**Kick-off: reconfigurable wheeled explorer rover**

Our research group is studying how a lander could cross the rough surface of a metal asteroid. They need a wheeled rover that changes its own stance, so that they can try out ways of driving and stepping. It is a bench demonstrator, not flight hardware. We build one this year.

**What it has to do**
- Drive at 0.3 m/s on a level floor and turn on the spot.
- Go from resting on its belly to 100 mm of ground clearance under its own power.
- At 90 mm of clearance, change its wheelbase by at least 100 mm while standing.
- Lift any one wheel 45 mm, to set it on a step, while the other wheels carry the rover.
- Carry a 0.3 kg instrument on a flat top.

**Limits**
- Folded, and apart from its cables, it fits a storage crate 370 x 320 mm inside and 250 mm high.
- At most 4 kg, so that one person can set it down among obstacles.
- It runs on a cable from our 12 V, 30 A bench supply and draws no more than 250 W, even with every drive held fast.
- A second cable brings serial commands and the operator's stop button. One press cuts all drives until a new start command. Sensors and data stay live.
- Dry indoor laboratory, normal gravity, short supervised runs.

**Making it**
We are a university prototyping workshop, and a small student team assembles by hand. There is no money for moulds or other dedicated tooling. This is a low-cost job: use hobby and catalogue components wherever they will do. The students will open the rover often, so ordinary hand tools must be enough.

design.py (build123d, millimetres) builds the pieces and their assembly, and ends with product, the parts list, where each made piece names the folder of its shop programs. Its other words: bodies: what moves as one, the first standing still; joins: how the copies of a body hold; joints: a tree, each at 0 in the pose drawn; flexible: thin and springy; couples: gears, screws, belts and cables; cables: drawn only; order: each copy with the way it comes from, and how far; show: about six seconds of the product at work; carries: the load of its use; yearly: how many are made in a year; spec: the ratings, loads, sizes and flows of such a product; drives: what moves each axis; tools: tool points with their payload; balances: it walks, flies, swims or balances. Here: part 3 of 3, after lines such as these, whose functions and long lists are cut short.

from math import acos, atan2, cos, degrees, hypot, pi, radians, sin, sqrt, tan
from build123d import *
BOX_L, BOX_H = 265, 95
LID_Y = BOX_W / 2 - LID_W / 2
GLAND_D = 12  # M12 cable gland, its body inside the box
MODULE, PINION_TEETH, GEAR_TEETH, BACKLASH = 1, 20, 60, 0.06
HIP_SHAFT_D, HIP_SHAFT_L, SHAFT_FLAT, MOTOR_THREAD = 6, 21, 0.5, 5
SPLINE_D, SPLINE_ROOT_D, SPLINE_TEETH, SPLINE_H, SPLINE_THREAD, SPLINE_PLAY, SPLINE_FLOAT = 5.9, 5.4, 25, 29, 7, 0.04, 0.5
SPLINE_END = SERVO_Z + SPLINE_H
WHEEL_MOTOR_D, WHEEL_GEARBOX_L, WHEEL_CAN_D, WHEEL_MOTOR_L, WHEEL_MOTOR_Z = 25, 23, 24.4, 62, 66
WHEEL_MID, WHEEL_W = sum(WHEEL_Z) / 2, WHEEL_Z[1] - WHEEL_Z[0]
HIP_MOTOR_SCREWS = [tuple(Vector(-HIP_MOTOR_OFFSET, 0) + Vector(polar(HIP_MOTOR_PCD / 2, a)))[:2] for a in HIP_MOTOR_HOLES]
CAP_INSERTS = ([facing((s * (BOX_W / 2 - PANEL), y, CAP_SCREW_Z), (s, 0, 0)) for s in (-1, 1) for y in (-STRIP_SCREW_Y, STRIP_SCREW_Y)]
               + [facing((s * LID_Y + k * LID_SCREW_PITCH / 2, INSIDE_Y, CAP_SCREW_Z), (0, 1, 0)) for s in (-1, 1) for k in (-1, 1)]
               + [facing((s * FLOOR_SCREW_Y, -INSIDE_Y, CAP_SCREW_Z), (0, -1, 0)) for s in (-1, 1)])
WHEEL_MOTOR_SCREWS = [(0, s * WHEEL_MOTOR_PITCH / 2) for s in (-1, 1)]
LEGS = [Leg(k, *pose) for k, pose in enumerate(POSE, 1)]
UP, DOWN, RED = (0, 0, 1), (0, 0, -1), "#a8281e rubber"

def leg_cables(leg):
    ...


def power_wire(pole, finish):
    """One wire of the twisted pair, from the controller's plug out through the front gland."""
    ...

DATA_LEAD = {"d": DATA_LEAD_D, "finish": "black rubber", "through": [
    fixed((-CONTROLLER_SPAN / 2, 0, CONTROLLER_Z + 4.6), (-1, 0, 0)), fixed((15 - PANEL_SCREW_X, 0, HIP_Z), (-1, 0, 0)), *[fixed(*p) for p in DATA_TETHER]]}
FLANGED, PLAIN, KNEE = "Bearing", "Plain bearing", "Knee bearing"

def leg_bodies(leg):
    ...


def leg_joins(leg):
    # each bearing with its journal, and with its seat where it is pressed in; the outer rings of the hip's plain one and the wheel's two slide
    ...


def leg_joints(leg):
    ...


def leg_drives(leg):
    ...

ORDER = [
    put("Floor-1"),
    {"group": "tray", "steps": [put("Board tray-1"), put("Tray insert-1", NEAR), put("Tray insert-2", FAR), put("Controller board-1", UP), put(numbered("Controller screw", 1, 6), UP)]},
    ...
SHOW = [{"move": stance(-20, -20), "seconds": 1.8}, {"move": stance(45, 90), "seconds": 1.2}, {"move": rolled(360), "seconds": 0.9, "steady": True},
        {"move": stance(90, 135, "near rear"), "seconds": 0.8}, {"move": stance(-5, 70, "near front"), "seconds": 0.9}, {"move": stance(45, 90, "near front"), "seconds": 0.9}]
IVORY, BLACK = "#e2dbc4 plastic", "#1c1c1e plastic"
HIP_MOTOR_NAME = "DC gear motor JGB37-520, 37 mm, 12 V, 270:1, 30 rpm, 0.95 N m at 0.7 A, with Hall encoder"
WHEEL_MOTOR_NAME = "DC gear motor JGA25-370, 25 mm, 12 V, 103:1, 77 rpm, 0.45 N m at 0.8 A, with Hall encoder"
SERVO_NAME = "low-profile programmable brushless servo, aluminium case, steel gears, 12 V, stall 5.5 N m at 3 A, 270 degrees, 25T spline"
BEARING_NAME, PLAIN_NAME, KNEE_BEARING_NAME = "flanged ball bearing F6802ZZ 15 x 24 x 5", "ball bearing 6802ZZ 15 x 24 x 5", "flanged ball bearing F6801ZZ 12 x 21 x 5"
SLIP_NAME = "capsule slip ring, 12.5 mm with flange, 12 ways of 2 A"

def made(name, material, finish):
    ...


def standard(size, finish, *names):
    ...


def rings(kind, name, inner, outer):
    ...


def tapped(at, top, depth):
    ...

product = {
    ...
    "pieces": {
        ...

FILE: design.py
        **made("Hip gear", "aluminium 7075-T6", "aluminium"), **made("Hip pinion", "steel C45", "blackened steel"),
        **made("Tie rod", "aluminium 5052-H32", "aluminium"), **made("Bearing retainer", "ABS", BLACK),
        **made("Thigh shell", "ABS", IVORY), **made("Thigh cover", "ABS", IVORY), **made("Knee hub", "aluminium 7075-T6", "aluminium"), **made("Shin", "ABS", IVORY),
        **made("Wheel motor housing", "ABS", BLACK), **made("Wheel motor cap", "ABS", BLACK), **made("Wheel adapter", "aluminium 7075-T6", "aluminium"),
        **made("Rim", "PETG", "#121214 plastic"),
        "Tyre": {"bought": "knobby tyre for 1/10 buggy, 88 x 35, 56 mm bead", "material": "rubber NR", "finish": "#2e2e2c rubber", "grams": 34},
        "Tyre foam": {"bought": "foam insert for 1/10 buggy tyre", "material": "foam", "finish": "grey foam", "grams": 2},
        "Hip motor": {"bought": HIP_MOTOR_NAME, "material": "steel", "finish": "zinc steel", "grams": 155, "threads": [tapped(at, 0, MOTOR_THREAD) for at in HIP_MOTOR_SCREWS]},
        "Hip motor shaft": {"bought": HIP_MOTOR_NAME, "material": "steel", "finish": "steel", "grams": 6},
        "Wheel motor": {"bought": WHEEL_MOTOR_NAME, "material": "steel", "finish": "zinc steel", "grams": 92,
                        "threads": [tapped(at, WHEEL_MOTOR_Z, MOTOR_THREAD) for at in WHEEL_MOTOR_SCREWS]},
        "Wheel motor shaft": {"bought": WHEEL_MOTOR_NAME, "material": "steel", "finish": "steel", "grams": 2},
        "Knee servo": {"bought": SERVO_NAME, "material": "aluminium", "finish": "black anodised aluminium", "grams": 62},
        "Knee servo spline": {"bought": SERVO_NAME, "material": "steel", "finish": "steel", "grams": 2, "threads": [tapped((0, 0), SPLINE_END, SPLINE_THREAD)]},
        **rings(FLANGED, BEARING_NAME, 2.5, 5), **rings(PLAIN, PLAIN_NAME, 2.5, 4.5), **rings(KNEE, KNEE_BEARING_NAME, 2.1, 4.4),
        "Slip ring": {"bought": SLIP_NAME, "material": "PC", "finish": BLACK, "grams": 6},
        "Slip ring rotor": {"bought": SLIP_NAME, "material": "PC", "finish": BLACK, "grams": 2},
        "Rotor sleeve": {"bought": "silicone tube 10 x 4.5, cut to 10 mm", "material": "silicone", "finish": "grey rubber", "grams": 0.7},
        "Wheel plug": {"bought": "keyed line plug and socket, Hirose DF11, 2 x 3 ways of 2 A", "material": "PA6", "finish": BLACK, "grams": 1},
        "Servo plug": {"bought": "keyed servo line plug and socket, 3 ways of 3 A", "material": "PA6", "finish": BLACK, "grams": 1},
        "Strain relief": {"bought": "right-angle strain relief bush for a 4 mm lead, 9.5 mm hole", "material": "PA6", "finish": BLACK, "grams": 1},
        "Lead clip": {"bought": "nylon P-clip, 6.4 mm", "material": "PA6", "finish": BLACK, "grams": 0.3},
        "Hip magnet": {"bought": "ring magnet 13 x 10 x 4, NdFeB, magnetised across", "material": "steel", "finish": "nickel", "grams": 1.6},
        "Key": {"bought": "parallel key DIN 6885 A 3 x 3 x 10", "material": "steel C45", "finish": "steel", "grams": 0.7},
        "Retaining ring": {"bought": "circlip DIN 471 15 x 1", "material": "spring steel", "finish": "blackened steel", "grams": 0.7, "flexible": True},
        "Knee retaining ring": {"bought": "circlip DIN 471 12 x 1", "material": "spring steel", "finish": "blackened steel", "grams": 0.5, "flexible": True},
        "Cable tie": {"bought": "cable tie 100 x 2.5, cut short", "material": "PA6", "finish": BLACK, "grams": 0.1},
        "Knee washer": {"bought": "large washer ISO 7093 M3", "material": "steel", "finish": "zinc steel", "grams": 0.4},
        **standard("ISO2338 4x12", "steel", "Stop pin"), **standard("ISO2338 3x10", "steel", "Plate dowel", "Flange dowel"), **standard("ISO2338 3x8", "steel", "Knee dowel"),
        **standard("INSERT M3x5", "brass", "End cap insert", "Tray insert", "Housing insert", "Thigh insert", "Motor cap insert", "Shin insert", "Retainer insert"),
        # every screw that goes into a motor, a servo or a turned piece has a nylon locking patch
        **standard("ISO10642 M3x8", "blackened steel", "Floor screw", "Lid screw", "Strip screw", "Rail screw", "Cover screw", "Tie screw", "Retainer screw"),
        **standard("ISO10642 M3x8", "zinc steel", "Centre screw"), **standard("ISO10642 M3x6", "blackened steel", "Wheel motor screw"),
        **standard("ISO7380 M3x8", "zinc steel", "Plate screw"), **standard("ISO7380 M3x10", "blackened steel", "Flange screw", "Pod screw"),
        **standard("ISO7380 M3x6", "zinc steel", "Hip motor screw", "Board screw"), **standard("ISO7380 M4x10", "zinc steel", "Hip screw"),
        **standard("ISO4762 M3x8", "zinc steel", "Knee screw"), **standard("ISO4762 M3x25", "blackened steel", "Shin screw"),
        **standard("ISO4762 M2x5", "stainless steel", "Slip ring screw"), **standard("ISO4032 M2", "stainless steel", "Slip ring nut"),
        **standard("ISO4026 M3x4", "blackened steel", "Pinion set screw"), **standard("ISO7089 M3", "blackened steel", "Flange washer", "Pod washer"),

        **standard("TAPPING 2.9x9.5", "zinc steel", "Controller screw", "Servo screw", "Clip screw"),
        **standard("ISO7089 M4", "zinc steel", "Hip washer", "Wheel washer"), **standard("ISO10511 M4", "zinc steel", "Wheel nut"),
        **standard("GLAND M12", BLACK, "Gland"),
        "Gland nut": {"bought": "gland lock nut M12 x 1.5", "material": "PA6", "finish": BLACK, "grams": 1,
                      "threads": [{"male": False, "d": GLAND_D, "pitch": 1.5, "from": [0, 0, 0], "to": [0, 0, 5]}]},
        **standard("LED 3", "#2030ff plastic", "Rail lamp"), **standard("LED 5", "#2030ff plastic", "End lamp"),
    },
    "bodies": {"frame": ["Floor-1"], **{name: copies for leg in LEGS for name, copies in leg_bodies(leg).items()}},
    "joins": [*[join for leg in LEGS for join in leg_joins(leg)],
              *[[f"End cap insert-{k + 1}", f"End cap-{k // len(CAP_INSERTS) + 1}", "press"] for k in range(2 * len(CAP_INSERTS))],
              *[join for k in (1, 2) for join in ([f"Tray insert-{k}", "Board tray-1", "press"], [f"End lamp-{k}", f"End cap-{k}", "glue"], [f"Rail lamp-{k}", f"Side rail-{k}", "glue"])]],
    # each range is the joint's own: the two legs of a side can meet, and the controller limits them against each other
    "joints": [joint for leg in LEGS for joint in leg_joints(leg)],
    "couples": [{"follows": f"{leg.name} pinion", "drive": f"{leg.name} hip", "ratio": -GEAR_TEETH / PINION_TEETH, "between": [leg.copy("Hip pinion"), leg.copy("Hip gear")]} for leg in LEGS],
    "drives": [drive for leg in LEGS for drive in leg_drives(leg)],
    # the lid takes the payload; a wheel's load is the floor's push when it is the only one down on its side: half of robot and payload
    "tools": [*[{"on": leg.copy("Rim"), "at": list((leg.axle * Pos(0, 0, WHEEL_MID)).position), "payload_kg": 1.9} for leg in LEGS],
              {"on": "Lid half-1", "at": [0, -LID_Y / 2, BOX_H], "payload_kg": 0.3}],
    "carries": [{"on": ["Lid half-1", "Lid half-2"], "newtons": 3}],
    "cables": [*[cable for leg in LEGS for cable in leg_cables(leg)], power_wire(-1, RED), power_wire(1, "#2a1c1a rubber"), DATA_LEAD],
    "order": ORDER,  # a leg's leads are plugged in before its cover and cap go on
    "balances": True,
    "show": SHOW,
    "spec": {"grams": 3100, "volts": 12, "watts": 250,
             "loads": [{"joint": "near rear hip", "newton_metres": 3.6}, {"joint": "near rear knee", "newton_metres": 3.5}, {"joint": "near rear wheel", "newton_metres": 0.7}]},
}
